Subject: Open flatbed laser cutter for 6 m sheet

Dear all,

We equip the sheet-metal shops of railways, ports and municipal works, and we win nearly all orders by tender. We want to offer them an open flatbed CNC fibre laser cutter with its own operator's console, and expect to place 120 a year.

It must cut anywhere on a 6,000 x 2,000 mm sheet and carry a whole one of 16 mm steel, about 1,500 kg. We need 2 kW of light, rapid travel of at least 70 m/min and 0.7 g along and across the sheet, and contours true to 0.1 mm over any metre. Cutting heads weigh up to 2.5 kg. Sheets come by crane and parts are picked by hand, so the table and its borders must stay below 900 mm.

Machine and console get 9.0 x 5.0 m of floor, plus a 3 m aisle along one long side for clearing scrap. The machine may weigh 5.5 t. The shops have 400 V three-phase, with 16 kW for everything including the chiller and blower, which we supply. The blower draws 2,100 m3/h through a 200 mm pipe. Cutting gas is nitrogen up to 20 bar or oxygen up to 8 bar.

The halls are dusty and work two shifts. Users provide a fenced laser area and eye protection. The machine must meet EN 60204-1 and have an emergency stop at the console and another at the far end. Whatever the beam wears away should be something that a shop can make for itself.

Price decides these tenders. Please aim for a works cost of EUR 48,000 without chiller and blower.

Regards,
Purchasing, workshop equipment

## Design

## What a 6 m sheet asks for

The nozzle needs a little more than the sheet, so I set its travel at 6,020 x 2,030 mm, with 120 mm of lift. The table carries 14.8 kN. The floor allows 9 m of length, which settles what moves.

| Question | Taken | Set aside, and why |
|---|---|---|
| What moves lengthwise | Gantry over a fixed table | A moving sheet needs over 12 m of floor, and 1,500 kg x 0.7 g = 10.3 kN |
| Loading | One table | An exchange table adds another 6 m, and its price |
| Long drive | Rack and pinion on both sides | A 50 mm ball screw 6.2 m long whirls at about 180 rpm; at 40 mm lead it needs 1,750. Linear motors need two long magnet tracks, which the price rules out |
| Bed | 200 x 500 x 8 tube | 20 mm walls make each side 1,590 kg instead of 660, and the machine exceeds 5.5 t |
| Beam | Ribbed aluminium casting | A 250 x 200 x 8 steel tube weighs 132 kg before it has any seats; the casting is estimated at 94 kg |
| Extraction | Only the bay under the head | All six bays open: 0.58 m3/s over 13 m2 = 0.045 m/s |

## A straight track on a welded bed

The side beams are 7,680 mm long: the travel, 150 mm for parking, a 565 mm gantry foot, buffers and folded bellows. Feet stand 1 m apart along most of each side. With the carriage at one end, about 2 kN rests on that side, and the tube bends by less than 0.001 mm between feet (FL³/48EI, I = 3.45 x 10⁸ mm⁴).

Welding bends such a bed by millimetres. Six 45 mm seat bars are therefore welded on raw. After stress relief, all rail and rack seats are milled in one clamping, each face within 0.025 mm. This needs a portal mill with 8 m of travel, but no long scraping or shimming.

## Driving 80 m/min from both sides

A module 2 pinion with 30 helical teeth moves 200 mm a turn. Behind a 5:1 reducer, a 2,000 rpm motor gives 80 m/min; 7:1 would give only 57.

The gantry is estimated at 260 kg, the carriage at 65 and the Z slide at 8, plus 2.5 kg of head allowance.

| Axis | Needed at 0.7 g | Rated thrust | Peak thrust |
|---|---|---|---|
| Y, drive nearer the carriage | 196 kg x 6.87 = 1.35 kN | 7.2 x 5 x 0.95 / 0.0318 = 1.07 kN | 3.2 kN |
| X | 75.5 kg x 6.87 = 0.52 kN | 0.71 kN | 2.1 kN |
| Z, holding | 10.5 kg x 9.81 = 0.10 kN | 0.70 kN | 2.1 kN |

Rotor inertia and friction come on top; even twice these X and Y forces stay below the peaks. The reducer sees 3 x 7.2 x 5 = 108 N m against its 160. Its 3 arcmin of play is 0.028 mm at the pinion. A slotted motor plate and a jack screw set the tooth mesh.

Each gantry foot rides on two size 30 blocks, 442 mm apart. One foot plate serves both sides when turned over.

## A beam with its pinion inside

The beam is a channel, open at the top. The X rails lie on its flanges, 236 mm apart, and the pinion runs between them, away from slag. An open channel is weak in twist, and the nozzle hangs 293 mm ahead of its middle. Cross ribs and diagonals stiffen it, but the twist has to be measured.

At 120 a year a sand-casting pattern pays for itself and a die does not. A spark shield covers the lower part of the beam's front.

The head rides on two size 15 rails and a 16 x 10 ball screw. Its nozzle reaches 9 mm below the slat tips and lifts 95 mm above a 16 mm sheet. The motor's 1.3 N m brake holds about 0.8 kN at the screw.

## Slats, slag and smoke

One hundred slats stand 60 mm apart in eight loose combs. An inner comb carries 3.0 kN, which gives 128 MPa at a slot if each span is taken alone. But the comb runs on over its ties, which puts about 100 N m there. Notches 30 mm deep would leave only 21 mm of steel beside them: 100 N m on 3 x 21²/6 = 220 mm³ is some 450 MPa, and the comb would yield. Its notches are therefore 8 mm deep, and the ties are slotted 32 mm deep to take it. That leaves 40 mm: 100 N m on 3 x 40²/6 = 800 mm³ is 125 MPa, against a yield of 235. The slotted ties see about 40 MPa. The table still needs a load test. Slats and combs are plain 3 mm profiles, so a shop can cut its own.

Cross members divide the bed into six 1 m bays, and folded shields turn each bay into a hopper. A wheeled tray under each rolls out sideways between the feet. Dampers open only the bay under the head: 0.58 m3/s over 2.17 m2 is 0.27 m/s, and more under a sheet.

## Pieces and processes

| Pieces | Material | Process and what it asks |
|---|---|---|
| Side beams, cross members, table | S235 | Sawn tube, welded |
| Seat bars | S235 | Sawn, welded, then milled with stock for the bed's bow |
| Combs, slats, ties | S235 | Laser-cut, flat |
| Gantry beam | A356 | Sand cast, 1.5° draft, 4 mm stock, milled |
| Foot plates, risers, saddle, Z base, head plate | 6061-T6 | Milled from plate |
| Covers, chain trays, console | DC01, mostly 2 mm | Laser-cut, folded, powder coated; clinch nuts, since 2 mm is too thin for an M5 thread |
| Bezel, fascia | 5052-H32 | Laser-cut |

Rails, racks, reducers, servos, screw, chains, bellows, head and source are bought.

## Fibre, hoses and stopping

Three drag chains lead from bed to gantry, carriage and head. They bend at 200 mm or more for the fibre's sake. With the gantry parked at the rear, the first chain's upper run is 3.2 m long and will sag; the rear tray lies under it. The chain's maker must confirm that free length with the cables in it, or it needs support rollers.

Electrics sit in the front end of the bed, source and gas in the rear, which keeps the footprint short. Either emergency stop opens the laser interlock at once and makes the drives brake; torque goes after 0.3 s. Opening the fence's gate does the same: its switch has two contacts, one in each channel, in series with the emergency stops, and its lead shares the gland of the console's stop cable. The fence's builder fits the switch; until it is connected, the safety relay cannot be reset. Stopping from full speed along the bed is estimated at 65 mm, and the buffers stand 80 mm past the travel, at the rear 80 mm past the parking place.

For loading, the gantry parks 150 mm behind its travel. At the travel's end the hood would still hang 103 mm over the sheet; parked, it stands 47 mm clear. The rear deck is level with the slat tips, so the control sends the gantry there only with its head raised.

## Assembly and service

The bed is welded, relieved, milled and painted. Rails and racks follow, then the gantry, which is squared and dowelled. Next come drives, electrics, covers, carriage, chains and hood. The hood's front unscrews to bare the head. Side covers in the gantry housings open onto the jack screws.

## Check against the brief

| Target | Verdict |
|---|---|
| 6,000 x 2,000 sheet | Met if the sheet lies within 10 mm of its place lengthwise and 15 mm across: the travel is 6,020 x 2,030, and the parked hood leaves the crane 150 - 103 = 47 mm |
| 16 mm sheet | Met by calculation: 128 MPa within the combs' spans and 125 at their tie notches, against 235; load test still to be done |
| 2 kW | Met by the source's rating |
| 70 m/min, 0.7 g | Speed met by calculation: 80 m/min. 0.7 g is within peak thrust, but Y's 1.35 kN exceeds its rated 1.07, so the motors' mean load over a cutting job has to be worked out before release |
| 0.1 mm over a metre | To be tested; encoders sit on the motors, so rack errors must be mapped |
| 2.5 kg head | Met: with it Z holds 0.10 kN against 0.70 rated |
| Borders below 900 mm | Met: 803 over the screw heads |
| 9.0 x 5.0 m | Met: 8.18 x 4.37 with console |
| 3 m aisle | Met: trays come out 2.61 m |
| 5.5 t | Likely, not certain: the estimate of about 5 t leaves less than a tenth. Add up the piece weights before release; weigh the first |
| 400 V, 16 kW | Voltage met; total power open. The source takes 1.73 x 400 x 12 = 8.3 kVA, the motors 4.4 kW and the controls 0.6, which leaves about 2.7 kW for chiller and blower. What are their ratings? Total power to be tested with both |
| 20 bar nitrogen, 8 bar oxygen | Valves and manifold are rated 25 bar, the oxygen regulator 9; the 10 mm tube and the head have no pressure rating yet and must be specified for 20 bar; flow to be tested |
| Blower and 200 mm pipe | Connection met; capture to be tested |
| Dust, two shifts | To be tested; bellows and automatic oiling serve it |
| Two stops, EN 60204-1 | Stops met: one on the console, one on the rear cover. Their collars are drawn orange and must become yellow; conformity to be assessed |
| Wearing parts | Met for slats and combs; nozzles and the head's protective windows have to be bought. Can your shops accept that? |
| EUR 48,000 | Not costed, so open until the parts are quoted, which must precede release; the single table, tube bed, racks and folded covers serve it |

One other weak spot remains. The beam is open, so safety rests on the fenced area and on the switch at its gate.

design.py (build123d, millimetres) builds the pieces and their assembly, and ends with product, the parts list, where each made piece names the folder of its shop programs. Its other words: bodies: what moves as one, the first standing still; joins: how the copies of a body hold; joints: a tree, each at 0 in the pose drawn; stops: copies that meet at the end of a range; couples: gears, screws, belts and cables; cables: drawn only; order: each copy with the way it comes from, and how far; show: about six seconds of the product at work; slings: cloth or cord fast to two bodies; carries: the load of its use; yearly: how many are made in a year; spec: the ratings, loads, sizes and flows of such a product; drives: what moves each axis; tools: tool points with their payload; tolerances: datums, sizes and fits that matter, by piece. Part 1 of 6:

FILE: design.py
"""Open flatbed fibre laser cutter for 6000 x 2000 sheet, with its console."""

import math
from functools import cache

from build123d import *


# Pairs are (from, to). Bed pieces are sized from the floor under the bed's middle, gantry pieces from the floor
# under the beam's middle, carriage pieces from the floor under the saddle's middle.
RIGHT, LEFT, REAR, FRONT, UP, DOWN = (1, 0, 0), (-1, 0, 0), (0, 1, 0), (0, -1, 0), (0, 0, 1), (0, 0, -1)
ON_BASE = (Align.CENTER, Align.CENTER, Align.MIN)
SHEET, HEAVY, TAPPED = 2, 3, 5  # covers; brackets and slats; steel that is tapped M5
CHANNEL_BEND, DECK_BEND = 4, 6  # inside radii of long folds
PITCH = {3: 0.5, 4: 0.7, 5: 0.8, 6: 1, 8: 1.25, 10: 1.5, 12: 1.75, 24: 3}  # ISO 261
CLEAR = {3: 3.4, 4: 4.5, 5: 5.5, 6: 6.6, 8: 9, 10: 11, 12: 13.5, 24: 25}  # ISO 273
CAP_HEAD = {3: (5.5, 2.5), 4: (7, 3), 5: (8.5, 4), 6: (10, 5), 8: (13, 6), 10: (16, 8), 12: (18, 10)}  # ISO 4762: head, key
BUTTON_HEAD = {3: (5.7, 1.65, 2), 4: (7.6, 2.2, 2.5), 5: (9.5, 2.75, 3)}  # ISO 7380: head, height, key
COUNTERBORE = {4: (8.5, 5), 5: (9.5, 6), 6: (11, 7), 8: (15, 9)}
COVER_HOLE, WELD_SCATTER = 6.5, 5  # M5, with room for the scatter of bends; slots take that of the welds along the bed, either way
LEAD_IN, WASHER, CLINCH_HOLE = 0.6, 1.6, 6.4  # chamfer; ISO 7089 M8; for a self-clinching nut M5
DOWEL, DOWEL_LONG, DOWEL_TIGHT, DOWEL_SLIP = 8, 20, 7.97, 8.05  # ISO 2338 m6; reamers for the hole that keeps it and the one that slips over it
FAN_CLINCH_HOLE, EDGE_LIP, EDGE_LAP, PORT_CORNER = 5.4, 2, 3, 15  # for a clinch nut M4; rubber edging of the cable ports

GANTRY_Y, CARRIAGE_X = -2400, -415
X_TRAVEL, Y_TRAVEL, Z_TRAVEL = 2030, 6020, 120
Z_SINK = 10
Y_PARKING = 150  # behind the travel, where the hood clears a sheet on the crane; the control goes there only with the head raised
# From 80 m/min at peak thrust X stops in 47 and Y in 65; the switches trip 3.5 past the travel, and the buffers stand this far past it; at the rear both count from the parking place
X_OVERTRAVEL, Y_OVERTRAVEL, BUFFER_STROKE = 55, 80, 14

# Bed weldment
BED_HALF, END_PLATE, VENT = 3840, 10, 9
SIDE_X, SIDE_Z, SIDE_WALL = (1125, 1325), (170, 670), 8
CROSS_WIDE, CROSS_Z, CROSS_WALL = 150, (190, 490), 6
TABLE_MID, BAY, BAYS = -470, 1000, 6
CROSS_Y = [TABLE_MID + BAY * (k - BAYS / 2) for k in range(BAYS + 1)]
BAY_Y = [y + BAY / 2 for y in CROSS_Y[:-1]]
END_OUTLINE = [(1000, 70), (1400, 70), (1400, 798), (1052, 798), (1052, 760), (1000, 760)]
SHIELD_HALF = [(200, 172), (CROSS_WIDE / 2 + SHEET, 400), (CROSS_WIDE / 2 + SHEET, 500), (0, 560)]
BULKHEAD_LIP = 42
DUCT = [(SIDE_X[0], 650), (1000, 650), (935, CROSS_Z[1]), (SIDE_X[0], CROSS_Z[1])]
DUCT_PORT, DUCT_PORT_AT = (110, 130), (1055, 570)
# Only the two dampers of the bay under the head are open: the blower's 2100 m3/h are 0.27 m/s in a bare bay, and 1.3 under a sheet that covers four fifths.
DAMPER, DAMPER_WAY, DAMPER_SCREWS, DAMPER_SLOT, DAMPER_GRID = (140, 800), (104, 750), (80, 776), (40, 24), (46, 60, 2, 11)
GATE, GATE_STROKE, GATE_CYLINDER, GATE_CYLINDER_Y, GATE_ROD = (96, 700, 1.5), 30, 20, (256, 368), 6
AIR_WAY, AIR_WAY_AT = 25, (1085, 530)
PLENUM_Y, PLENUM_Z, EXHAUST = 2760, (410, 654), 200
EXHAUST_Z, EXHAUST_LONG = sum(PLENUM_Z) / 2, 1250
FOOT_Y, FOOT_BRACKET, FOOT_WALL, FOOT_PAD, FOOT_STUD = [*CROSS_Y, CROSS_Y[-1] + BAY], (120, 100), 10, 150, 135
SILL, SILL_LONG, SILL_Z, SILL_SCREW_X = (90, 50), 2090, 200, (-950, 0, 950)
BEARER_Y, BEARER_LONG, BEARER_WIDE, DECK_SCREW_X = (-3650, 2700, 3175, 3650), 2380, 50, (-1100, 0, 1100)
FRONT_FLOOR_Y, FRONT_FLOOR_Z, REAR_FLOOR_Y, REAR_FLOOR_Z, FLOOR_LIP = (-BED_HALF - END_PLATE, CROSS_Y[0] - CROSS_WIDE / 2), 205, (2900, 3800), 230, 40
FRONT_PORT, REAR_PORT, CABLE_PORT = (900, -3700), (950, 3030), (140, 140)
# A wheeled tray stands under each bay, wider than the hopper's mouth by 100 or more all round, and rolls out under the left side beam
SCRAP_TRAY, TRAY_CASTORS, TRAY_HANDLE, TRAY_HANDLE_Z, TRAY_PLAY = (2270, 800, 80), (1700, 700), 500, (35, 65), 10

# Table
TABLE_Z, TABLE_X, TABLE_TUBE, TABLE_END, TABLE_WALL = 780, 1085, 100, 50, 4
TABLE_HALF = Y_TRAVEL / 2 + TABLE_END
SLAT_HIGH, SLAT_PITCH, SLATS, TOOTH_PITCH, TOOTH_HIGH, TOOTH_TIP, TEETH = 55, 60, 100, 36, 20, 3, 60
COMB_X, COMB_Z, COMB_SLOT, COMB_SEAT_Z = (-1060, -360, 360, 1060), (680, 758), 3.5, 688  # shallow notches: the combs bend most over their ties
COMB_PLAY = 8  # each comb is located by its first tie alone, and has this play at its ends and its other ties
TIE, TIE_Y, TIE_HALF = 10, (60, 1020, 2040, 2940), [(880, 580), (960, 655), (TABLE_X, 655), (TABLE_X, 720)]
BALL_Y, BALL_BODY, BALL_SCREWS = (-765, 765), 24, 42

# Profile rails: width, height, waist, hole pitch, screw, hole, counterbore, its depth
RAIL = {30: (28, 26, 20.5, 80, 8, 9, 14, 12), 25: (23, 22, 16.6, 60, 6, 7, 11, 9), 15: (15, 15, 11, 60, 4, 4.5, 7.5, 5.3)}
# Their blocks: top above the seat, gap, width, length, steel length, hole pitch, thread depth
BLOCK = {30: (45, 6, 60, 97.4, 70, 40, 10), 25: (40, 5.5, 48, 84, 58, 35, 8), 15: (28, 4.3, 34, 61.4, 39.4, 26, 5)}

# Rack drives, alike on X and both sides of Y
MODULE, PINION_TEETH, FEED_PER_TURN, HELIX, PRESSURE, BACKLASH, RATIO = 2, 30, 200, 19.53, 20, 0.2, 5
PINION_R, RACK_PITCH = FEED_PER_TURN / math.tau, FEED_PER_TURN / PINION_TEETH
RACK, RACK_LONG, RACK_HOLE_PITCH, RACK_HOLE_IN = 24, 1200, 120, 9
RACK_TO_PINION = RACK - MODULE + PINION_R
REDUCER_FLANGE, REDUCER_LONG, REDUCER_CIRCLE, REDUCER_SHAFT, SHAFT_LONG, PILOT = 115, 115, 130, 32, 71, 110
KEY, END_WASHER = (10, 8, 22), 8  # DIN 6885
MOTOR_PLATE, MOTOR_SLOTS, MESH_TRAVEL, PINION_WAY = (130, 190, 16), (90, 160), 6, 80
JACK_BLOCK, JACK_X, JACK_SCREWS, JACK_LONG = (14, 56, 16), 76, 36, 25
# Servos: flange, length, pilot, bolt circle, screw, shaft, shaft length, rotor
Y_SERVO, X_SERVO, Z_SERVO = (130, 168, 110, 145, 8, 22, 55, 70), (130, 147, 110, 145, 8, 22, 55, 70), (60, 137, 50, 70, 5, 14, 30, 30)
SERVO_FLANGE, SOCKET_OUT, SOCKET_BACK = 10, 14, (50, 15)

# Y guideway
SEAT_X, SEAT_THICK, SEAT_LONG = (1215, 1325), 45, 2400  # three lengths a side, with 8 of stock or more for the bow of the welded bed
Y_RAIL_X, Y_RAIL_Z, Y_RAIL_LONG, Y_RACK_X, Y_RACK_Z = 1250, 697, 3600, 1308, 707
SEAT_SHOULDER, SEAT_RIDGE_X = 5, 1290
BUFFER, BUFFER_LONG, BUFFER_STUD = 30, 30, 12
Y_BUFFER_X, STOP_THICK, STOP_Z, DOG_THICK, DOG_Z = 1355, 25, (560, 770), 15, (682, 722)
SWITCH, SWITCH_LONG, SWITCH_GAP = 12, 60, 2  # at the end of travel, at the rear in the parking place, a dog meets the switch's rim; it trips 3.5 further on and stays tripped

# Bed covers
BELLOWS_X, BELLOWS_Z, PLEAT, PLEAT_OPEN, CLOTH = (1200, 1400), (702, 800), 24, 42, 1
BELLOWS_SCREW_X = (1270, 1330)
POST_X, POST_BACK = (1050, 1410), -BED_HALF - END_PLATE
POST = [(POST_BACK, 800), (-4010, 800), (-4090, 745), (-4090, 195), (-3985, 60), (POST_BACK, 60)]
POST_LIP, POST_SCREWS = 85, [(x, z) for x in (-130, 130) for z in (110, 730)]
FACE_Y, DECK_HALF, COVER_LIFT = POST_BACK - SILL[0] - SHEET, 1195, 30
END_COVER = [(FACE_Y + 45, TABLE_Z), (FACE_Y, 735), (FACE_Y, 150), (-3880, 65), (POST_BACK - 2, 65)]
FRONT_DOOR, DOOR_X, DOOR_Z = (790, 400), 490, 440
DOOR_GAP, DOOR_DEEP, PIVOT_IN, PIVOT_DEEP, PIVOT, LUG, LUG_PLAY, LOCK_IN = 4, 22, 16, 13, 8, 8, 0.7, 44
LOCK, LOCK_FLAT, LOCK_LONG, LOCK_PLUG, LOCK_CAM = 19, 16, 25, 13, 40
HATCH, HATCH_X, HATCH_LAP = (720, 400), 580, 25
SKIN_X, SKIN_END = 1465, -3985
SIDE_PANEL = [(-1, 160), (-1, 680), (SKIN_END, 680), (SKIN_END, 255), (-3845, 60), (-3665, 60), (-3650, 160)]
VENT_AT, VENT_PITCH, VENT_COUNT = (-3085, 455), (44, 44), (13, 3)
TRIM = [(SKIN_X - SHEET, 650), (SKIN_X - SHEET, 684), (POST_X[1] + SHEET, 734)]
SKIRT, SKIRT_END = [(1433, 65), (SKIN_X - SHEET, 65), (SKIN_X - SHEET, 186)], (-3650, -3490)
SKIRT_SLOT, SKIRT_SLOT_AT, SKIRT_SLOT_PITCH, SKIRT_SLOTS = (240, 40), (-350, 110), 1350, 4
BRACKET_Y, BRACKET_WEB, BRACKET_Z, BRACKET_SCREW_Z = (100, 1200, 2300, 3400), -25, (200, 640), (368, 600)
EDGE_SCREW_Y, TRIM_SCREW_Z, SKIRT_SCREW_Z = (500, -SKIN_END / 2, -SKIN_END - 500), 664, 174
WALL_PORT, SIDE_PORT_AT, TRUNK_WAY, TRUNK_AT = (140, 64), (1000, 430), (80, 130), (1390, 285)
Y_TRAY, Y_TRAY_LONG = [(SKIN_X, 385), (SKIN_X, 335), (1635, 335), (1635, 385)], 3500

# Gantry structure
FOOT_PLATE_X, FOOT_PLATE_Y = (1210, SKIN_X - SHEET), (-205, 360)
FOOT_PLATE_Z = (Y_RAIL_Z + BLOCK[30][0], Y_RAIL_Z + BLOCK[30][0] + 20)
Y_BLOCK_Y, Y_DRIVE, Y_SWITCH_Y = (-152, 290), (Y_RACK_X + RACK_TO_PINION, 80), (-150, 305)
RISER_X, RISER_HALF, RISER_SCREW_Y, RISER_DOWEL_Y = (1210, 1260), 115, (-90, 0, 90), (-45, 45)
BEAM_SEAT_X, BEAM_SEAT_HALF, BEAM_SEAT_Z = (1080, 1260), 144, (875, 905)
BEAM_LONG = 2420  # ends on two seats, to fit the mill's table
BEAM_WIDE, BEAM_BODY, BEAM_ROOM, BEAM_FLANGE, BEAM_END, BEAM_RIB, BEAM_BAYS = 280, 176, 144, 32, 30, 12, 7
BEAM_FLOOR, BEAM_RIB_Z, BEAM_WINDOW, BEAM_WINDOW_AT, BEAM_STOCK, BEAM_FILLET, DRAFT = (910, 926), 1080, 76, (108, 17), 4, 6, 1.5
BEAM_SCREWS, BEAM_DOWEL_X = [(x, y) for x in (1102, 1148) for y in (-42, 42)], 1125
X_RAIL_Y, X_RAIL_Z, X_RAIL_LONG, X_RACK_Y, X_RACK_Z, X_SHOULDER = 118, 1095, 2400, 92, 1105, 2
X_STOP, X_STOP_X, X_STOP_SCREWS, X_BUFFER_HIGH, X_DOG, X_DOG_SCREWS = (24, 66, 32), 1195, 44, 17, (75, 16, 8), 35
SPARK_SHIELD_Z, SPARK_SCREW_X = (878, 985), (1185, 1240)

# Gantry covers
HOUSING_X = (RISER_X[1], SKIN_X)
HOUSING = [(FOOT_PLATE_Y[1], 803), (FOOT_PLATE_Y[1], 1166), (230, 1231), (-230, 1231), (-320, 895), (-250, 803)]
LID_WIDE, LID_SCREWS = 140, (100, 424)
MOTOR_WAY = (134, 396)
HOUSING_SCREW_Y, CHEEK_SCREW_Y = (-160, -20, 320), (-85, -25)
SERVICE_WAY, SERVICE_COVER, SERVICE_AT, SERVICE_SCREWS = (230, 160), (280, 168), (10, 842), (256, 110)  # to the jack screw and the inner cheek's screws
HOUSING_PORT_Z, BOX_PORT_Y = 925, 275
BOX_X, BOX = 1640, [(FOOT_PLATE_Y[1], 715), (FOOT_PLATE_Y[1], 970), (-60, 970), (-150, 920), (-150, 795)]
BOX_BRACKET_Y, BOX_SCREWS = (175, 305), [(195, 770), (285, 770)]
X_BELLOWS = [(180, 912), (180, 1160), (135, 1205), (-135, 1205), (-180, 1160), (-180, 912)]
X_BELLOWS_SCREW_Y, X_BELLOWS_OUTER_Z, X_BELLOWS_GAP, NUT_STRIP = (-70, 70), 1173, 4, (160, 12)  # they run on into the housings, where they fold up
X_TRAY, X_TRAY_SCREW_X, X_TRAY_SCREW_Z = [(FOOT_PLATE_Y[1], 888), (FOOT_PLATE_Y[1], 828), (505, 828), (505, 888)], (-60, 60), 868

# Carriage and Z unit
SADDLE_HALF, SADDLE_Y, SADDLE_Z = 130, 150, (X_RAIL_Z + BLOCK[25][0], X_RAIL_Z + BLOCK[25][0] + 25)
X_BLOCK_X, X_DRIVE, X_SWITCH = 70, (0, X_RACK_Y - RACK_TO_PINION), (90, -82)
GUSSET_X, GUSSET_THICK, GUSSET_FOOT_Y, GUSSET_FACE_Z, HOOD_SCREWS = 120, 16, (-40, 40), (1185, 1232), [(-100, 1230), (100, 1230)]
Z_BASE_HALF, Z_BASE_Y, Z_BASE_Z, Z_RIB_X, Z_RIB_Y = 128, (-170, -SADDLE_Y), (875, 1250), (36, 74), -190
Z_BASE_SCREW_X, Z_BASE_DOWEL_X = (-108, -20, 20, 108), (-70, 70)
Z_RAIL_X, Z_RAIL_MID, Z_RAIL_LONG, Z_BLOCK_Z = 55, 1030, 300, (925, 1035)
SCREW_Y, SCREW_Z, SCREW_D, SCREW_LEAD = -195, (955, 1175), 16, 10
JOURNAL, JOURNAL_LONG, SCREW_END, DRIVE_END, TAIL_END = 12, 36, 10, 15, 11
SUPPORT_SCREWS, SUPPORT_EAR, FIXED_LONG, FIXED_ROWS, FLOATING_LONG, Z_BUFFER = 46, 33, 25, (6, 19), 20, 15  # BK12 and BF12
NUT_Z, NUT_BODY, NUT_LONG, NUT_FLANGE, NUT_CIRCLE, NUT_ANGLES = 1032, 28, 47, (48, 40, 10), 38, (0, 45, 135, 180, 225, 315)  # DIN 69051
NUT_HOUSING_HALF, NUT_HOUSING_SCREWS = 32, [(x, z) for x in (-25, 25) for z in (994, 1012)]
GUSSET_CORNER, Z_BRACKET_CORNER = 30, 30
COUPLING, COUPLING_Z = 30, (1213, 1248)
Z_BRACKET_HALF, Z_BRACKET_Y, Z_BRACKET_THICK, Z_BRACKET_SCREWS = 74, (-230, -SADDLE_Y), 12, [(x, y) for x in (-55, 55) for y in (-180, -160)]
HEAD_PLATE_HALF, HEAD_PLATE_Y, HEAD_PLATE_Z = 100, (Z_RIB_Y - BLOCK[15][0] - 15, Z_RIB_Y - BLOCK[15][0]), (885, 1100)
FLAG_X, FLAG_WIDE, FLAG_Z, FLAG_SCREW_Z = 90, 18, (1058, 1182), (1068, 1088)
FLAG_SHIFTS = [(0, 0), (-2 * FLAG_X, -95)]  # two steel flags: one leaves its switch at the bottom, one meets its switch at the top
Z_SWITCHES = [(FLAG_X + x, FLAG_Z[1] + z + lead) for (x, z), lead in zip(FLAG_SHIFTS, (0, Z_TRAVEL + SWITCH / 2))]
MAST_WIDE, MAST_Z, MAST_SCREWS = 70, (1055, 1400), [(x, z) for x in (-20, 20) for z in (1068, 1088)]
HEAD_AXIS, HEAD_LONG, HEAD_FLANGE, HEAD_SCREWS = 60, 345, (90, 63, 12), [(x, z) for x in (-37.5, 37.5) for z in (120.5, 145.5, 170.5)]
HEAD_WATER, HEAD_GAS, HEAD_SENSOR, FIBRE_PLUG, BAYONET_Z = [(-23, 20, 271), (23, 20, 271)], (-46, 0, 74), (48, 0, 112), 110, 330
NOZZLE = (0, HEAD_PLATE_Y[0] - HEAD_AXIS, TABLE_Z + 1)
PLUG_WATER, FIBRE_BEND, FIBRE_LANE, FIBRE_NOTCH = [(x, 0, HEAD_LONG + 60) for x in (-20, 20)], 100, 20, (1250, 1312)
OILER_CASE, Y_OILER, X_OILER, OIL_PORTS, OIL_WAY, Y_OIL_WAY_X, X_OIL_WAY_Y = (16, 40, 28), (1320, -60), (0, 134), 28, 9, 1280, 112
DRIP_LONG, DRIP_HEAD, Y_DRIP, X_DRIP = 28, 8, (Y_RACK_X + RACK - MODULE, -115), (-103, X_RACK_Y - RACK + MODULE)
PINION_GUARD_Z, RACK_GUARD_Z, GUARD_GAP = 690, 1075, 3
ARM_HALF, ARM_END, ARM_SCREW_X, ANCHOR_FOOT, ANCHOR_SCREWS = 100, 495, (-70, 0, 70), 55, [(-20, 212), (20, 212)]
ARM_NOTCH = (-30, 380)  # where the X chain rolls off the arm

# Hood
HOOD_FRONT = [(-180, 1445), (-380, 1445), (-400, 1425), (-400, 980), (-310, 860)]
HOOD_TAIL_Y, HOOD_TAIL_Z, HOOD_LID_Z = 530, 1210, (1425, 1460)
HOOD_SIDE = [*HOOD_FRONT[1:], (-184, 860), (-184, 1163), (-137, HOOD_TAIL_Z), (HOOD_TAIL_Y, HOOD_TAIL_Z), (HOOD_TAIL_Y, 1445)]
HOOD_SLOT, HOOD_SLOT_AT, HOOD_LID_SCREWS = (350, 12), (100, 1343), [(y, 1435) for y in (-140, 135, 215, 490)]
HOOD_SEAM_Y = (HOOD_FRONT[0][0] + HOOD_TAIL_Y) / 2  # two like lids part at the chain, so that they come off round it
PANE_HALF, PANE_Z, PANE_THICK, PANE_SCREWS = 112, (1020, 1305), 3, [(x, z) for x in (-101, 101) for z in (1035, 1290)]
CAP_SCREWS, CAP_END_Y, CAP_CORNER = [(-101, 1375), (101, 1375)], -285, 45
HOOD_FLANGE, HOOD_FLANGE_Z, HOOD_FLANGE_SCREWS = 28, (1000, 1400), [(-384, 1060), (-384, 1340)]  # the front unscrews

# Drag chains: width, height, bend radius, link pitch, fixed run, moving run
# On the squeezed buffers 49 of the Y chain and 37 of the X chain are still straight, against 35 and 30 that lie on their brackets.
Y_CHAIN, X_CHAIN, Z_CHAIN = (120, 50, 200, 70, 2870, 490), (100, 44, 200, 62, 868, 372), (70, 35, 205, 50, 150, 100)
CHAIN_WALL, CHAIN_BAR, CHAIN_SCREWS, CHAIN_SCREW_IN = 7, 4, 30, 12
Y_BEND = (1550, -280, Y_TRAY[1][1] + SHEET + Y_CHAIN[1] / 2 + Y_CHAIN[2])
X_BEND = (-X_CHAIN[5], 445, X_TRAY[1][1] + SHEET + X_CHAIN[1] / 2 + X_CHAIN[2])
Z_BEND = (0, HEAD_PLATE_Y[0] - TAPPED - Z_CHAIN[1] / 2 + Z_CHAIN[2], 1475)
ARM_Z = X_BEND[2] + X_CHAIN[2] - X_CHAIN[1] / 2

# Electrics and services; cases are width, length, height above their base
PANEL_HALF, PANEL_Z, PANEL_STANDOFF, PANEL_SCREWS = 940, (230, 660), 30, [(x, z) for x in (-965, 965) for z in (260, 440)]
PANEL_BACK = CROSS_Y[0] - CROSS_WIDE / 2
PANEL_Y = PANEL_BACK - PANEL_STANDOFF
EAR, EAR_THICK, EAR_HOLE = 8, 3, 6
DRIVE_CASE, Z_DRIVE_CASE, DRIVE_X, DRIVE_Z = (85, 170, 180), (50, 170, 160), (720, 570, 420, 280), 510
HEIGHT_CASE, HEIGHT_AT = (190, 110, 45), (-270, 360)
DIN_AT, DIN_LONG, DIN_SCREWS = (-510, 560), 700, 670  # EN 60715, 35 x 7.5
DIN_GEAR = {"Main breaker": (-264, 72, 4), "Source breaker": (-193, 54, 3), "Drive breaker": (-122, 72, 4), "Control breaker": (-60, 36, 2),
            "Mains filter": (-4, 60, 3), "Contactor": (62, 55, 4), "Safety relay": (109, 23, 2), "Power supply": (160, 63, 4),
            "Terminal strip": (250, 100, 10)}  # place, width, poles
BOARD, BOARD_AT, BOARD_HOLES, STANDOFF = (240, 100, 2), (-650, 360), [(x, y) for x in (-114, 0, 114) for y in (-44, 44)], 10
BOARD_INPUT_X, BOARD_OUTPUT_X = [-98, -78, -58, -38, -18, 18, 38, 58, 78, 98], [24, 42, 60, 78]
BOARD_SUPPLY_X, BOARD_ANALOGUE_X, BOARD_LINK_AT = -78, -18, (-10, 12)
FAN, FAN_THICK, FILTER_THICK, FAN_SCREWS, FAN_AT = 120, 38, 10, 105, [(-150, -3700), (500, -3700)]
GLAND, FRONT_GLANDS, REAR_GLANDS = 25, [(-900, -3700), *((x, -3740) for x in (150, 220, 290, 360))], [(x, 3740) for x in (-600, -450, 400, 600, 790, -960)]
BED_GLANDS = len(FRONT_GLANDS) + len(REAR_GLANDS)
BED_EARTH, PANEL_EARTH, HEAD_EARTH, CONSOLE_EARTH, DOOR_EARTH_IN, RING_LUG = (-760, -3690), (-100, 480), (58, 1078), (120, 200), 110, 1
SOURCE_CASE, SOURCE_AT = (440, 560, 135), (500, 3340)
VALVE_CASE, VALVE_AT, REGULATOR_CASE, REGULATOR_AT = (36, 56, 32), [(-600, 3560), (-450, 3560)], (52, 52, 105), (-600, 3400)
PUMP_CASE, PUMP_AT, MANIFOLD_CASE, MANIFOLD_AT = (130, 160, 140), (-850, 3560), (30, 40, 32), (-385, 3200)
ZONE_VALVE_CASE, ZONE_VALVE_AT, ZONE_VALVE_PITCH, PRESSURE_SWITCH = (140, 70, 60), (-850, 3100), 18, (24, 60)
REAR_STOP_Z, DECK_LIP, DECK_SEAL = 690, 30, (3, 10)

# Console
CONSOLE_AT, CONSOLE_HALF, CONSOLE_CORNER, CONSOLE_RETURN = (2565, -2200), 330, 20, 60
CONSOLE_BASE, SHELF_Z, NECK_Y = 60, 880, 200
SCREEN_FOOT, SCREEN_TILT, SCREEN_SLOPE = (160, 1045), 56, 500
SCREEN_TOP = (SCREEN_FOOT[0] + SCREEN_SLOPE * math.cos(math.radians(SCREEN_TILT)), SCREEN_FOOT[1] + SCREEN_SLOPE * math.sin(math.radians(SCREEN_TILT)))
CONSOLE_BACK = [(470, CONSOLE_BASE), (470, 570), (600, 760), (600, 1360)]
CONSOLE_DOOR, CONSOLE_DOOR_Z = (520, 670), 432
BEZEL_THICK, BEZEL_CORNER, BEZEL_RIM, BEZEL_WIDE, FASCIA_SCREWS = 15, 45, 27, 56, (576, 416)
DISPLAY, DISPLAY_AT, MONITOR_SCREWS = (340, 272), (-56, 4), (376, 240)  # 17 inch, 5:4
STOP_AT, BUTTON_AT, BUTTON_HOLE = (180, 83), [(172, -62), (238, 8)], 22.3  # IEC 60947-5-1
KEY_SWITCH_AT = (DISPLAY_AT[0], CONSOLE_BACK[-1][0], 1255)
KEYBOARD, KEYBOARD_Y, KEYBOARD_SCREWS, KEYBOARD_LEAD_Z, GROMMET = (440, 130, 20), 90, 466, 899, 18
VALANCE, VALANCE_WIDE, VALANCE_SCREWS = [(NECK_Y, 962), (NECK_Y, 992), (152, 992), (152, 1040)], 460, [(-200, 973), (200, 973)]
CASTOR_HIGH, CASTORS = 70, [(x, y) for x in (-280, 280) for y in (95, 442)]
COMPUTER_CASE, COMPUTER_AT, CONSOLE_GLANDS = (180, 280, 330), (-80, 190), [(x, 400) for x in (45, 100, 155, 210)]

Y_RANGE = [TABLE_MID + end - GANTRY_Y - NOZZLE[1] for end in (-Y_TRAVEL / 2, Y_TRAVEL / 2 + Y_PARKING)]
X_RANGE = [way * X_TRAVEL / 2 - CARRIAGE_X for way in (-1, 1)]
Z_RANGE = [-Z_SINK, Z_TRAVEL - Z_SINK]
# The pleats reach to the squeezed buffers: 6761 behind the gantry, 6712 before it, and 2417 beside the carriage.
Y_PLEATS = math.ceil((BED_HALF - GANTRY_Y - Y_RANGE[0] - FOOT_PLATE_Y[1] + Y_OVERTRAVEL + BUFFER_STROKE) / PLEAT_OPEN) + 1
X_PLEATS = math.ceil((SKIN_X - SHEET + X_TRAVEL / 2 - SADDLE_HALF + X_OVERTRAVEL + BUFFER_STROKE) / PLEAT_OPEN) + 1


# ---------------------------------------------------------------- features

def mid(pair):
    return (pair[0] + pair[1]) / 2


def span(pair):
    return abs(pair[1] - pair[0])


def about(size, middle=0):
    return middle - size / 2, middle + size / 2


def row(pitch, count, middle=0):
    return [middle + pitch * (k - (count - 1) / 2) for k in range(count)]


def corners(wide, long, middle=(0, 0)):
    return [(x, y) for x in about(wide, middle[0]) for y in about(long, middle[1])]


def bolt_square(circle, middle=(0, 0)):
    return corners(circle / math.sqrt(2), circle / math.sqrt(2), middle)


def both_sides(points):
    return [(side * p[0], *p[1:]) for side in (1, -1) for p in points]


def at_x(x, points):
    return [(x, y, z) for y, z in points]


def at_y(y, points):
    return [(x, y, z) for x, z in points]


def at_z(z, points):
    return [(x, y, z) for x, y in points]


def facing(points, way, frame=Location()):
    """Places at the points, each with its z along way."""
    return [frame * Plane(p, x_dir=REAR if way[0] else RIGHT, z_dir=way).location for p in points]


def block(x, y, z, mode=Mode.ADD):
    with Locations((mid(x), mid(y), mid(z))):
        Box(span(x), span(y), span(z), mode=mode)


def boss(points, way, d, long, mode=Mode.ADD):
    with Locations(*facing(points, way)):
        Cylinder(d / 2, long, align=ON_BASE, mode=mode)


def drill(points, way, d, deep):
    boss(points, way, d, deep, Mode.SUBTRACT)


def counterbore(points, way, screw, deep):
    drill(points, way, CLEAR[screw], deep)
    drill(points, way, *COUNTERBORE[screw])


def slot(points, way, deep):
    """Cover holes that are drawn out along the bed."""
    with BuildSketch(*[Plane(p, x_dir=REAR, z_dir=way) for p in points]) as slots:
        SlotCenterToCenter(2 * WELD_SCATTER, COVER_HOLE)
    extrude(slots.sketch, deep, dir=way, mode=Mode.SUBTRACT)


def lead_in(point, way, d):
    with Locations(*facing([point], way)):
        Cone(d / 2 + LEAD_IN, d / 2, LEAD_IN, align=ON_BASE, mode=Mode.SUBTRACT)


def disc(d, z, mode=Mode.ADD):
    boss([(0, 0, min(z))], UP, d, span(z), mode)


def outline(points):
    with BuildSketch() as sketch:
        with BuildLine():
            Polyline(*points, close=True)
        make_face()
    return sketch.sketch


def window(size, middle=(0, 0), radius=6):
    with BuildSketch() as sketch:
        with Locations(middle):
            RectangleRounded(*size[:2], radius)
    return sketch.sketch


def hexagon(across_flats):
    with BuildSketch() as sketch:
        RegularPolygon(across_flats / 2, 6, major_radius=False)
    return sketch.sketch


def along_x(sketch, x, mode=Mode.ADD):
    """Extrudes a (y, z) sketch over the pair x."""
    extrude(Plane.YZ.offset(min(x)) * sketch, span(x), dir=RIGHT, mode=mode)


def along_y(sketch, y, mode=Mode.ADD):
    """Extrudes an (x, z) sketch over the pair y."""
    extrude(Plane.XZ.offset(-min(y)) * sketch, span(y), dir=REAR, mode=mode)


def along_z(sketch, z, mode=Mode.ADD):
    extrude(Plane.XY.offset(min(z)) * sketch, span(z), dir=UP, mode=mode)


def inset(points, by):
    """The open polyline that runs parallel to the points, on their left."""
    points = [Vector(p) for p in points]
    lefts = [Vector(UP).cross(b - a).normalized() for a, b in zip(points, points[1:])]
    moved = [p + (a + b) * (by / (1 + a.dot(b))) for p, a, b in zip(points, [lefts[0], *lefts], [*lefts, lefts[-1]])]
    return [(p.X, p.Y) for p in moved]


def folded(points, thick=SHEET, radius=None):
    """Section of a folded sheet that lies on the left of its mould line; the inside radius is one thickness."""
    radius, other = radius or thick, inset(points, thick)
    with BuildSketch() as section:
        add(outline([*points, *other[::-1]]))
        for a, b, c, twin in zip(points, points[1:], points[2:], other[1:]):
            turns_left = (Vector(b) - Vector(a)).cross(Vector(c) - Vector(b)).Z > 0
            inside, outside = (twin, b) if turns_left else (b, twin)
            fillet(section.vertices().sort_by_distance((*inside, 0))[0], radius)
            fillet(section.vertices().sort_by_distance((*outside, 0))[0], radius + thick)
    return section.sketch


def hollow_section(wide, high, wall):
    """EN 10219 rectangular tube."""
    with BuildSketch() as section:
        RectangleRounded(wide, high, 2 * wall)
        RectangleRounded(wide - 2 * wall, high - 2 * wall, wall, mode=Mode.SUBTRACT)
    return section.sketch


def pan(wide, long, deep, radius=SHEET):
    """A sheet on z = 0 with four flanges folded up and relieved corners."""
    relief = radius + SHEET + 1
    with BuildPart() as tray:
        along_y(folded([(-wide / 2, deep), (-wide / 2, 0), (wide / 2, 0), (wide / 2, deep)], radius=radius), about(long - 2 * relief))
        along_x(folded([(-long / 2, deep), (-long / 2, 0), (long / 2, 0), (long / 2, deep)], radius=radius), about(wide - 2 * relief))
    return tray.part


def other_hand(part):
    with BuildPart() as twin:
        add(part)
        mirror(about=Plane.YZ, mode=Mode.REPLACE)
    return twin.part


# ---------------------------------------------------------------- frames, and hole patterns that two pieces share

GANTRY = Pos(0, GANTRY_Y)
CARRIAGE = Pos(CARRIAGE_X, GANTRY_Y)
CONSOLE = Pos(*CONSOLE_AT)
HALF_TURN = Rot(0, 0, 180)
PANEL = Plane.XZ.offset(-PANEL_Y).location
SCREEN = Pos(0, *SCREEN_FOOT) * Rot(SCREEN_TILT, 0, 0) * Pos(0, SCREEN_SLOPE / 2)
Y_DRIVE_AT = Pos(*Y_DRIVE, FOOT_PLATE_Z[1])
X_DRIVE_AT = Pos(*X_DRIVE, SADDLE_Z[1]) * Rot(0, 0, -90)
Y_CHAIN_AT = Plane(Y_BEND, x_dir=REAR, z_dir=RIGHT).location
X_CHAIN_AT = Plane(X_BEND, x_dir=RIGHT, z_dir=FRONT).location
Z_CHAIN_AT = Plane(Z_BEND, x_dir=DOWN, z_dir=LEFT).location
DUCT_TOP, DUCT_FOOT = (Vector(x, 0, z) for x, z in DUCT[1:3])
DUCT_SLOPE = Plane((DUCT_TOP + DUCT_FOOT) / 2, x_dir=DUCT_TOP - DUCT_FOOT, z_dir=(DUCT_TOP - DUCT_FOOT).cross(Vector(REAR)))


def placed(frame, points):
    return [tuple((frame * Pos(*p)).position) for p in points]


def rail_holes(size, long, middle=0):
    return row(RAIL[size][3], long // RAIL[size][3], middle)


def rack_holes(long):
    return row(RACK_HOLE_PITCH, long // RACK_HOLE_PITCH)


def block_holes(size, middles):
    return [p for middle in middles for p in corners(BLOCK[size][5], BLOCK[size][5], middle)]


def ears(case, middle=(0, 0)):
    """Fixing holes of a bought case: two, or four if it is wide."""
    across = about(case[0] - 40, middle[0]) if case[0] > 150 else [middle[0]]
    return [(x, y) for x in across for y in about(case[1] + 2 * EAR, middle[1])]


def chain_holes(chain, frame, moving, lift=0):
    """Where a chain's end bracket is screwed down, lift above the face that it lies on."""
    _, high, radius, _, fixed_run, moving_run = chain
    run, level = (moving_run, radius) if moving else (fixed_run, -radius)
    return placed(frame, [(run - CHAIN_SCREW_IN, level - high / 2 + lift, z) for z in about(CHAIN_SCREWS)])


SLOT_HOLES = at_z(0, corners(*MOTOR_SLOTS))
JACK_HOLES = [(JACK_X, y, 0) for y in about(JACK_SCREWS)]
Y_BLOCK_HOLES = block_holes(30, [(Y_RAIL_X, y) for y in Y_BLOCK_Y])
X_BLOCKS = corners(2 * X_BLOCK_X, 2 * X_RAIL_Y)
Z_BLOCKS = both_sides([(Z_RAIL_X, z) for z in Z_BLOCK_Z])
X_RAIL_HOLES = [(x, y) for y in about(2 * X_RAIL_Y) for x in rail_holes(25, X_RAIL_LONG)]
X_RACK_HOLES = [(x, X_RACK_Y - RACK_HOLE_IN) for x in rack_holes(X_RAIL_LONG)]
Z_RAIL_HOLES = both_sides([(Z_RAIL_X, z) for z in rail_holes(15, Z_RAIL_LONG, Z_RAIL_MID)])
RISER_HOLES = [(mid(RISER_X), y) for y in RISER_SCREW_Y]
RISER_DOWELS = [(mid(RISER_X), y) for y in RISER_DOWEL_Y]
X_STOP_HOLES = both_sides([(X_STOP_X, y) for y in about(X_STOP_SCREWS)])
STRIKER_X = X_STOP_X - X_STOP[0] - BUFFER_LONG - X_OVERTRAVEL - X_TRAVEL / 2  # two more stop blocks, under the saddle, meet the buffers
STRIKER_HOLES = both_sides([(STRIKER_X, y) for y in about(X_STOP_SCREWS)])
X_DOGS = both_sides([(X_TRAVEL / 2 + X_SWITCH[0] + (SWITCH + X_DOG[0]) / 2, X_SWITCH[1])])
X_DOG_HOLES = [(x, y) for middle, y in X_DOGS for x in about(X_DOG_SCREWS, middle)]
Y_DOG_LONG = FOOT_PLATE_Y[1] - Y_SWITCH_Y[1] - SWITCH / 2 + Y_OVERTRAVEL + BUFFER_LONG
Y_SWITCH_HOLES = [(Y_BUFFER_X, y, FOOT_PLATE_Z[1]) for y in Y_SWITCH_Y]
X_SWITCH_HOLES = at_z(SADDLE_Z[1], both_sides([X_SWITCH]))
Z_SWITCH_HOLES = at_y(Z_BASE_Y[0], Z_SWITCHES)
Y_BELLOWS_HOLES = [(x, mid(FOOT_PLATE_Z)) for x in BELLOWS_SCREW_X]
X_BELLOWS_HOLES = [(y, mid(SADDLE_Z)) for y in X_BELLOWS_SCREW_Y]
X_BELLOWS_OUTER_HOLES = [(y, X_BELLOWS_OUTER_Z) for y in X_BELLOWS_SCREW_Y]
SERVICE_COVER_HOLES = corners(*SERVICE_SCREWS, SERVICE_AT)
HOUSING_HOLES = [(y, mid(FOOT_PLATE_Z)) for y in HOUSING_SCREW_Y]
CHEEK_HOLES = [(y, mid(BEAM_SEAT_Z) + 5) for y in CHEEK_SCREW_Y]
SPARK_HOLES = [(x, mid(BEAM_SEAT_Z)) for x in SPARK_SCREW_X]
LID_HOLES = corners(*LID_SCREWS)
Z_BASE_HOLES = [(x, mid(SADDLE_Z)) for x in Z_BASE_SCREW_X]
Z_BASE_DOWELS = [(x, mid(SADDLE_Z)) for x in Z_BASE_DOWEL_X]
FLAG_HOLES = [(FLAG_X + x, z + level) for x, z in FLAG_SHIFTS for level in FLAG_SCREW_Z]
X_OILER_AT = Pos(*X_OILER, SADDLE_Z[1]) * Rot(0, 0, 90)
Y_OIL_WAYS, X_OIL_WAYS = [(Y_OIL_WAY_X, y) for y in about(OIL_PORTS, Y_OILER[1])], corners(OIL_PORTS, 2 * X_OIL_WAY_Y)
ARM_HOLES = [(x, mid(SADDLE_Z)) for x in ARM_SCREW_X]
GUSSET_FOOT_HOLES = both_sides([(GUSSET_X, y) for y in GUSSET_FOOT_Y])
GUSSET_FACE_HOLES = both_sides([(GUSSET_X, z) for z in GUSSET_FACE_Z])
SUPPORT_HOLES = [(x, z) for z in (*(SCREW_Z[1] + z for z in FIXED_ROWS), SCREW_Z[0] - FLOATING_LONG / 2) for x in about(SUPPORT_SCREWS)]
NUT_HOLES = [(NUT_CIRCLE / 2 * math.cos(math.radians(a)), NUT_CIRCLE / 2 * math.sin(math.radians(a))) for a in NUT_ANGLES]
NUT_OIL_Z = NUT_Z + NUT_FLANGE[2] / 2
BOARD_POSTS = [(BOARD_AT[0] + x, BOARD_AT[1] + y) for x, y in BOARD_HOLES]
DIN_HOLES = [(x, DIN_AT[1]) for x in about(DIN_SCREWS, DIN_AT[0])]
PANEL_GEAR_HOLES = [*(p for x in DRIVE_X for p in ears(DRIVE_CASE, (x, DRIVE_Z))), *ears(HEIGHT_CASE, HEIGHT_AT)]
SERVICE_HOLES = [*ears(SOURCE_CASE, SOURCE_AT), *(p for at in VALVE_AT for p in ears(VALVE_CASE, at)),
                 *ears(REGULATOR_CASE, REGULATOR_AT), *ears(PUMP_CASE, PUMP_AT), *ears(MANIFOLD_CASE, MANIFOLD_AT), *ears(ZONE_VALVE_CASE, ZONE_VALVE_AT)]
FAN_HOLES = [p for at in FAN_AT for p in corners(FAN_SCREWS, FAN_SCREWS, at)]


# ---------------------------------------------------------------- bed and table

def make_side_beam():
    with BuildPart() as beam:  # two lengths a side for the saw
        along_y(hollow_section(span(SIDE_X), span(SIDE_Z), SIDE_WALL), about(BED_HALF))
        drill([(0, 0, -span(SIDE_Z) / 2)], UP, VENT, SIDE_WALL)
    return beam.part


def make_cross_member():
    with BuildPart() as member:
        along_x(hollow_section(CROSS_WIDE, span(CROSS_Z), CROSS_WALL), about(2 * SIDE_X[0]))
        drill([(x, -CROSS_WIDE / 2, z - mid(CROSS_Z)) for x, z in PANEL_SCREWS], REAR, 6, CROSS_WALL)  # vents; the first carries the panel by them
    return member.part


def make_end_plate():
    with BuildPart() as plate:
        along_y(outline(END_OUTLINE), about(END_PLATE))
        drill([(mid(POST_X) + x, -END_PLATE / 2, z) for x, z in POST_SCREWS], REAR, COVER_HOLE, END_PLATE)
        drill([(x, 0, END_OUTLINE[2][1]) for x in BELLOWS_SCREW_X], DOWN, 5, 12)
    return plate.part


def make_seat_bar():
    top, long, shoulder = SIDE_Z[1] + SEAT_THICK, about(SEAT_LONG), Y_RAIL_X + RAIL[30][0] / 2
    with BuildPart() as bar:
        block(SEAT_X, long, (SIDE_Z[1], top))
        block((SEAT_X[0], SEAT_RIDGE_X), long, (Y_RAIL_Z + SEAT_SHOULDER, top), Mode.SUBTRACT)  # room for the blocks
        block((SEAT_X[0], shoulder), long, (Y_RAIL_Z, top), Mode.SUBTRACT)  # rail seat
        block((Y_RACK_X, SEAT_X[1]), long, (Y_RACK_Z, top), Mode.SUBTRACT)  # rack seat
        drill([(Y_RAIL_X, y, Y_RAIL_Z) for y in rail_holes(30, SEAT_LONG)], DOWN, 8, 17)
        drill([(Y_RACK_X + RACK_HOLE_IN, y, Y_RACK_Z) for y in rack_holes(SEAT_LONG)], DOWN, 6, 18)
    return bar.part


def make_foot_bracket():
    with BuildPart() as bracket:
        along_x(hollow_section(*FOOT_BRACKET, FOOT_WALL), about(FOOT_BRACKET[0]))
        drill([(0, 0, -FOOT_BRACKET[1] / 2)], UP, CLEAR[24], FOOT_WALL)
    return bracket.part


def shield(section):
    """A hopper wall from side beam to side beam, notched round the two ducts."""
    with BuildPart() as wall:
        along_x(folded(section, radius=DECK_BEND), about(2 * SIDE_X[0]))
        for side in (1, -1):
            block((side * (DUCT_FOOT.X - 1), side * SIDE_X[0]), about(BAY), (CROSS_Z[1] - 1, SIDE_Z[1]), Mode.SUBTRACT)
    return wall.part


def make_slag_shield():
    return shield([*SHIELD_HALF, *((-y, z) for y, z in SHIELD_HALF[-2::-1])])


def make_end_shield():
    return shield([*SHIELD_HALF[:-1], (0.75 * SHEET, SHIELD_HALF[-1][1])])


def make_extraction_panel():
    with BuildPart() as panel:
        along_y(folded(DUCT), about(BAY))
        with BuildSketch(DUCT_SLOPE):  # with its damper off, the duct is cleaned through this window
            RectangleRounded(*DAMPER_WAY, 3)
            with Locations(*corners(*DAMPER_SCREWS)):
                Circle(CLINCH_HOLE / 2)
        extrude(amount=-SHEET, mode=Mode.SUBTRACT)
    return panel.part


def make_front_bulkhead():
    with BuildPart() as wall:  # its lip is seam welded under the table's end, and shuts the compartment off from the cutting bays
        along_x(folded([(0, CROSS_Z[1]), (0, SIDE_Z[1]), (-BULKHEAD_LIP, SIDE_Z[1])], HEAVY, CHANNEL_BEND), about(2 * SIDE_X[0]))
    return wall.part


def make_rear_bulkhead():
    with BuildPart() as wall:
        add(make_front_bulkhead())
        for middle in both_sides([DUCT_PORT_AT]):
            along_y(window(DUCT_PORT, middle), (-HEAVY, 0), Mode.SUBTRACT)
    return wall.part


def make_plenum():
    low, high = PLENUM_Z
    channel = [(CROSS_Y[-1] + CROSS_WIDE / 2, low), (PLENUM_Y, low), (PLENUM_Y, high), (CROSS_Y[-1] + HEAVY, high)]
    with BuildPart() as plenum:
        along_x(folded(channel, radius=CHANNEL_BEND), about(2 * SIDE_X[0]))
        drill([(0, PLENUM_Y, EXHAUST_Z)], FRONT, EXHAUST - 2 * SHEET, SHEET)
        drill(at_y(PLENUM_Y, both_sides([AIR_WAY_AT])), FRONT, AIR_WAY, SHEET)
    return plenum.part


def make_exhaust_pipe():
    with BuildPart() as pipe:
        disc(EXHAUST, (0, EXHAUST_LONG))
        disc(EXHAUST - 2 * SHEET, (0, EXHAUST_LONG), Mode.SUBTRACT)
    return pipe.part


def make_sill():
    with BuildPart() as sill:
        along_x(hollow_section(*SILL, TAPPED), about(SILL_LONG))
        drill([(x, -SILL[0] / 2, 0) for x in SILL_SCREW_X], REAR, 5, TAPPED)
    return sill.part


def make_deck_bearer():
    (near, far), low, high = about(BEARER_WIDE), SIDE_Z[1], TABLE_Z - SHEET
    with BuildPart() as bearer:
        along_x(folded([(far, high), (near, high), (near, low), (far, low)], HEAVY), about(BEARER_LONG))
        drill([(x, 0, high) for x in DECK_SCREW_X], DOWN, CLINCH_HOLE, HEAVY)
    return bearer.part


def floor_section(y, z):
    return folded([(y[1], z - FLOOR_LIP), (y[1], z), (y[0], z), (y[0], z - FLOOR_LIP)], HEAVY)


def make_front_floor():
    z = FRONT_FLOOR_Z
    with BuildPart() as floor:
        along_x(floor_section(FRONT_FLOOR_Y, z), about(2 * SIDE_X[0]))
        for side in (1, -1):  # round the end plates
            block((side * (END_OUTLINE[0][0] - 0.5), side * SIDE_X[0]), (FRONT_FLOOR_Y[0], 0.5 - BED_HALF), (0, z), Mode.SUBTRACT)
        with BuildSketch(Plane.XY.offset(z)):
            add(window(CABLE_PORT, FRONT_PORT, PORT_CORNER))
            with Locations(*FAN_AT):
                with GridLocations(11, 0, 8, 1):  # finger guards
                    SlotOverall(92, 7, rotation=90)
        extrude(amount=-HEAVY, mode=Mode.SUBTRACT)
        drill(at_z(z, FAN_HOLES), DOWN, FAN_CLINCH_HOLE, HEAVY)
        drill(at_z(z, FRONT_GLANDS), DOWN, GLAND + 0.4, HEAVY)
    return floor.part


def make_rear_floor():
    z = REAR_FLOOR_Z
    with BuildPart() as floor:
        along_x(floor_section(REAR_FLOOR_Y, z), about(2 * SIDE_X[0]))
        along_z(window(CABLE_PORT, REAR_PORT, PORT_CORNER), (z - HEAVY, z), Mode.SUBTRACT)
        drill(at_z(z, SERVICE_HOLES), DOWN, CLINCH_HOLE, HEAVY)
        drill(at_z(z, REAR_GLANDS), DOWN, GLAND + 0.4, HEAVY)
    return floor.part


def make_table_side_cap():
    with BuildPart() as cap:
        along_y(window((TABLE_TUBE - TABLE_WALL, TABLE_TUBE - TABLE_WALL), radius=1.5 * TABLE_WALL), about(SHEET))
        drill([(0, -SHEET / 2, 0)], REAR, 4, SHEET)  # vent
    return cap.part


def make_scrap_tray():
    return pan(*SCRAP_TRAY, CHANNEL_BEND)


def make_tray_handle():
    (near, far), wall = about(TRAY_HANDLE), -SCRAP_TRAY[0] / 2
    with BuildPart() as handle:  # it lies flush with the side cover when the tray is home
        along_z(folded([(wall, far), (-SKIN_X, far), (-SKIN_X, near), (wall, near)], TAPPED, 2 * TAPPED), TRAY_HANDLE_Z)
    return handle.part


def make_cover_bracket():
    face = SKIN_X - SHEET
    with BuildPart() as bracket:
        along_z(folded([(SIDE_X[1], BRACKET_WEB), (face, BRACKET_WEB), (face, 20)], HEAVY), BRACKET_Z)
        drill([(face, 0, z) for z in BRACKET_SCREW_Z], LEFT, CLINCH_HOLE, HEAVY)
        along_y(window(TRUNK_WAY, TRUNK_AT, PORT_CORNER), (BRACKET_WEB, BRACKET_WEB + HEAVY), Mode.SUBTRACT)
    return bracket.part


def make_y_stop():
    wall, (inner, outer), (low, top) = SIDE_X[1], about(BUFFER + 6, Y_BUFFER_X), STOP_Z
    with BuildPart() as stop:  # a post on the side beam's outer wall that steps round the rack
        along_y(outline([(wall, low), (outer, low + 40), (outer, top), (inner, top), (inner, SIDE_Z[1]), (wall, SIDE_Z[1] - 20)]), about(STOP_THICK))
        drill([(Y_BUFFER_X, -STOP_THICK / 2, mid(FOOT_PLATE_Z))], REAR, 8, STOP_THICK)
    return stop.part


def make_y_dog():
    with BuildPart() as dog:
        block(about(DOG_THICK), about(Y_DOG_LONG), DOG_Z)
    return dog.part


def make_table_side():
    with BuildPart() as tube:
        along_y(hollow_section(TABLE_TUBE, TABLE_TUBE, TABLE_WALL), about(TABLE_HALF))
        drill([(0, y, TABLE_TUBE / 2) for y in BALL_Y], DOWN, BALL_BODY + 0.5, TABLE_WALL)
        drill([(0, y, TABLE_TUBE / 2) for middle in BALL_Y for y in about(BALL_SCREWS, middle)], DOWN, 4, TABLE_WALL)
    return tube.part


def make_table_end():
    with BuildPart() as tube:
        along_x(hollow_section(TABLE_END, TABLE_TUBE, TABLE_WALL), about(2 * TABLE_X))
        drill([(0, 0, -TABLE_TUBE / 2)], UP, VENT, TABLE_WALL)
    return tube.part


def make_slat_tie():
    with BuildPart() as tie:
        along_y(outline([*TIE_HALF, *((-x, z) for x, z in TIE_HALF[::-1])]), about(TIE))
        for x in COMB_X:  # the combs lift out
            block(about(0.8 * TIE, x), about(TIE), (COMB_SEAT_Z, TABLE_Z), Mode.SUBTRACT)
    return tie.part


def make_slat_comb():
    with BuildPart() as comb:
        with BuildSketch(Plane.YZ):
            with Locations((Y_TRAVEL / 4, mid(COMB_Z))):
                Rectangle(Y_TRAVEL / 2 - 2 * COMB_PLAY, span(COMB_Z))
            with Locations(*[(y, TABLE_Z) for y in row(SLAT_PITCH, SLATS) if y > 0]):
                Rectangle(COMB_SLOT, 2 * SLAT_HIGH, mode=Mode.SUBTRACT)
            for ties, play in ((TIE_Y[:1], 0.5), (TIE_Y[1:], COMB_PLAY)):
                with Locations(*[(y, COMB_Z[0]) for y in ties]):
                    Rectangle(TIE + 2 * play, 2 * (COMB_SEAT_Z - COMB_Z[0]), mode=Mode.SUBTRACT)
        extrude(amount=HEAVY / 2, both=True)
    return comb.part


def make_slat():
    half, root = TOOTH_PITCH * TEETH / 2, SLAT_HIGH - TOOTH_HIGH
    tooth = [(-TOOTH_TIP / 2, SLAT_HIGH), (TOOTH_TIP / 2, SLAT_HIGH), (TOOTH_PITCH / 2, root)]
    with BuildPart() as slat:
        along_y(outline([(half, 0), (-half, 0), (-half, root), *((middle + x, z) for middle in row(TOOTH_PITCH, TEETH) for x, z in tooth)]), about(HEAVY))
    return slat.part


# ---------------------------------------------------------------- bed covers

def make_post_wrap():
    with BuildPart() as wrap:
        along_x(folded([(POST_BACK, POST[0][1] - POST_LIP), *POST, (POST_BACK, POST[-1][1] + POST_LIP)]), about(span(POST_X) - 2 * SHEET))
        drill(at_y(POST_BACK, POST_SCREWS), FRONT, CLINCH_HOLE, SHEET)
    return wrap.part


def make_post_cheek():
    with BuildPart() as cheek:
        along_x(outline(POST), about(SHEET))
        fillet(cheek.edges().filter_by(Axis.X), 2 * SHEET)
    return cheek.part

def end_cover(deck_edge, bearers):
    """Deck and apron between two corner posts."""
    with BuildPart() as cover:
        along_x(folded([(deck_edge, TABLE_Z - DECK_LIP), (deck_edge, TABLE_Z), *END_COVER], radius=DECK_BEND), about(2 * DECK_HALF))
        for side in (1, -1):
            for y in ((FACE_Y, 2 - BED_HALF), (deck_edge - DECK_BEND - 2 * SHEET, deck_edge)):
                block((side * (POST_X[0] - 2), side * DECK_HALF), y, (0, TABLE_Z), Mode.SUBTRACT)
        slot([(x, y, TABLE_Z) for x in DECK_SCREW_X for y in bearers], DOWN, SHEET)
        drill([(x, FACE_Y, SILL_Z) for x in SILL_SCREW_X], REAR, COVER_HOLE, SHEET)
    return cover.part


def make_front_cover():
    with BuildPart() as cover:
        add(end_cover(TABLE_MID - TABLE_HALF - 2, BEARER_Y[:1]))
        for middle in both_sides([(DOOR_X, DOOR_Z)]):
            along_y(window(FRONT_DOOR, middle, 3), (FACE_Y, FACE_Y + SHEET), Mode.SUBTRACT)
    return cover.part


HATCH_HOLES = corners(HATCH[0] + HATCH_LAP, HATCH[1] - 2 * HATCH_LAP)


def make_rear_cover():
    with BuildPart() as cover:
        add(end_cover(-TABLE_MID - TABLE_HALF - 2, [-y for y in BEARER_Y[1:]]))
        for x, z in both_sides([(HATCH_X, DOOR_Z)]):
            along_y(window(HATCH, (x, z)), (FACE_Y, FACE_Y + SHEET), Mode.SUBTRACT)
            drill([(x + u, FACE_Y, z + v) for u, v in HATCH_HOLES], REAR, CLINCH_HOLE, SHEET)
        with BuildSketch(Plane.XZ.offset(-FACE_Y)):
            with Locations((0, EXHAUST_Z - COVER_LIFT / 2)):
                SlotCenterToCenter(COVER_LIFT, EXHAUST + 6, rotation=90)
        extrude(amount=-SHEET, mode=Mode.SUBTRACT)
        drill([(0, FACE_Y, REAR_STOP_Z)], REAR, BUTTON_HOLE, SHEET)
    return cover.part


def make_service_hatch():
    with BuildPart() as hatch:
        with BuildSketch():
            RectangleRounded(HATCH[0] + 2 * HATCH_LAP, HATCH[1] + 2 * HATCH_LAP, 8)
            with GridLocations(150, 24, 4, 6):
                SlotOverall(120, 7, mode=Mode.SUBTRACT)
        extrude(amount=SHEET)
        drill(at_z(0, HATCH_HOLES), UP, COVER_HOLE, SHEET)
    return hatch.part


def door(opening):
    """A flush door, face down on z = 0, hinged at +x."""
    wide, high = (size - 2 * DOOR_GAP for size in opening)
    with BuildPart() as leaf:
        add(pan(wide, high, DOOR_DEEP))
        drill([(opening[0] / 2 - PIVOT_IN, -high / 2, PIVOT_DEEP)], REAR, PIVOT + 0.4, high)
        with BuildSketch():
            with Locations((LOCK_IN - opening[0] / 2, 0)):
                Circle(LOCK / 2 + 0.1)
                Rectangle(LOCK + 1, LOCK_FLAT + 0.2, mode=Mode.INTERSECT)
        extrude(amount=SHEET, mode=Mode.SUBTRACT)
    return leaf.part


def make_front_door():
    return door(FRONT_DOOR)


def make_console_door():
    return door(CONSOLE_DOOR)


def make_pivot_lug():
    with BuildPart() as lug:
        block(about(80), about(LUG), (SHEET, 2 * PIVOT_DEEP))
        chamfer(lug.edges().filter_by(Axis.Y).group_by(Axis.Z)[-1], 8)
        drill([(0, -LUG / 2, PIVOT_DEEP)], REAR, PIVOT, LUG)
    return lug.part


def make_door_keeper():
    with BuildPart() as keeper:  # the door shuts on its front, the cam turns in behind it
        along_y(folded([(14, DOOR_DEEP + SHEET), (-10, DOOR_DEEP + SHEET), (-10, 2 * SHEET), (-30, 2 * SHEET)]), about(60))
    return keeper.part


def make_side_panel():
    with BuildPart() as panel:
        with BuildSketch(Plane.YZ):
            add(outline(SIDE_PANEL))
            with Locations(VENT_AT):
                with GridLocations(*VENT_PITCH, *VENT_COUNT):
                    SlotOverall(40, 7, rotation=60, mode=Mode.SUBTRACT)
        extrude(amount=SHEET / 2, both=True)
        slot([(SHEET / 2, -y, z) for y in BRACKET_Y for z in BRACKET_SCREW_Z], LEFT, SHEET)
        drill([(SHEET / 2, -y, z) for y in EDGE_SCREW_Y for z in (TRIM_SCREW_Z, SKIRT_SCREW_Z)], LEFT, COVER_HOLE, SHEET)
    return panel.part


def make_ported_side_panel():
    with BuildPart() as panel:
        add(make_side_panel())
        along_x(window(WALL_PORT, (-SIDE_PORT_AT[0], SIDE_PORT_AT[1]), PORT_CORNER), about(SHEET), Mode.SUBTRACT)
    return panel.part


def make_side_trim():
    with BuildPart() as trim:
        along_y(folded(TRIM), about(-SKIN_END))
        drill([(TRIM[0][0], y + SKIN_END / 2, TRIM_SCREW_Z) for y in EDGE_SCREW_Y], LEFT, CLINCH_HOLE, SHEET)
    return trim.part


def make_right_nose_trim():
    (outer, low), (inner, high) = TRIM[1:]
    with BuildPart() as trim:
        along_x(folded([*SIDE_PANEL[4:2:-1], (SKIN_END, high)]), (inner, SKIN_X))
        along_y(outline([(inner, high), (SKIN_X, low - SHEET), (SKIN_X, high)]), (SKIN_END - SHEET, SKIN_END), Mode.SUBTRACT)
    return trim.part


def make_left_nose_trim():
    return other_hand(make_right_nose_trim())
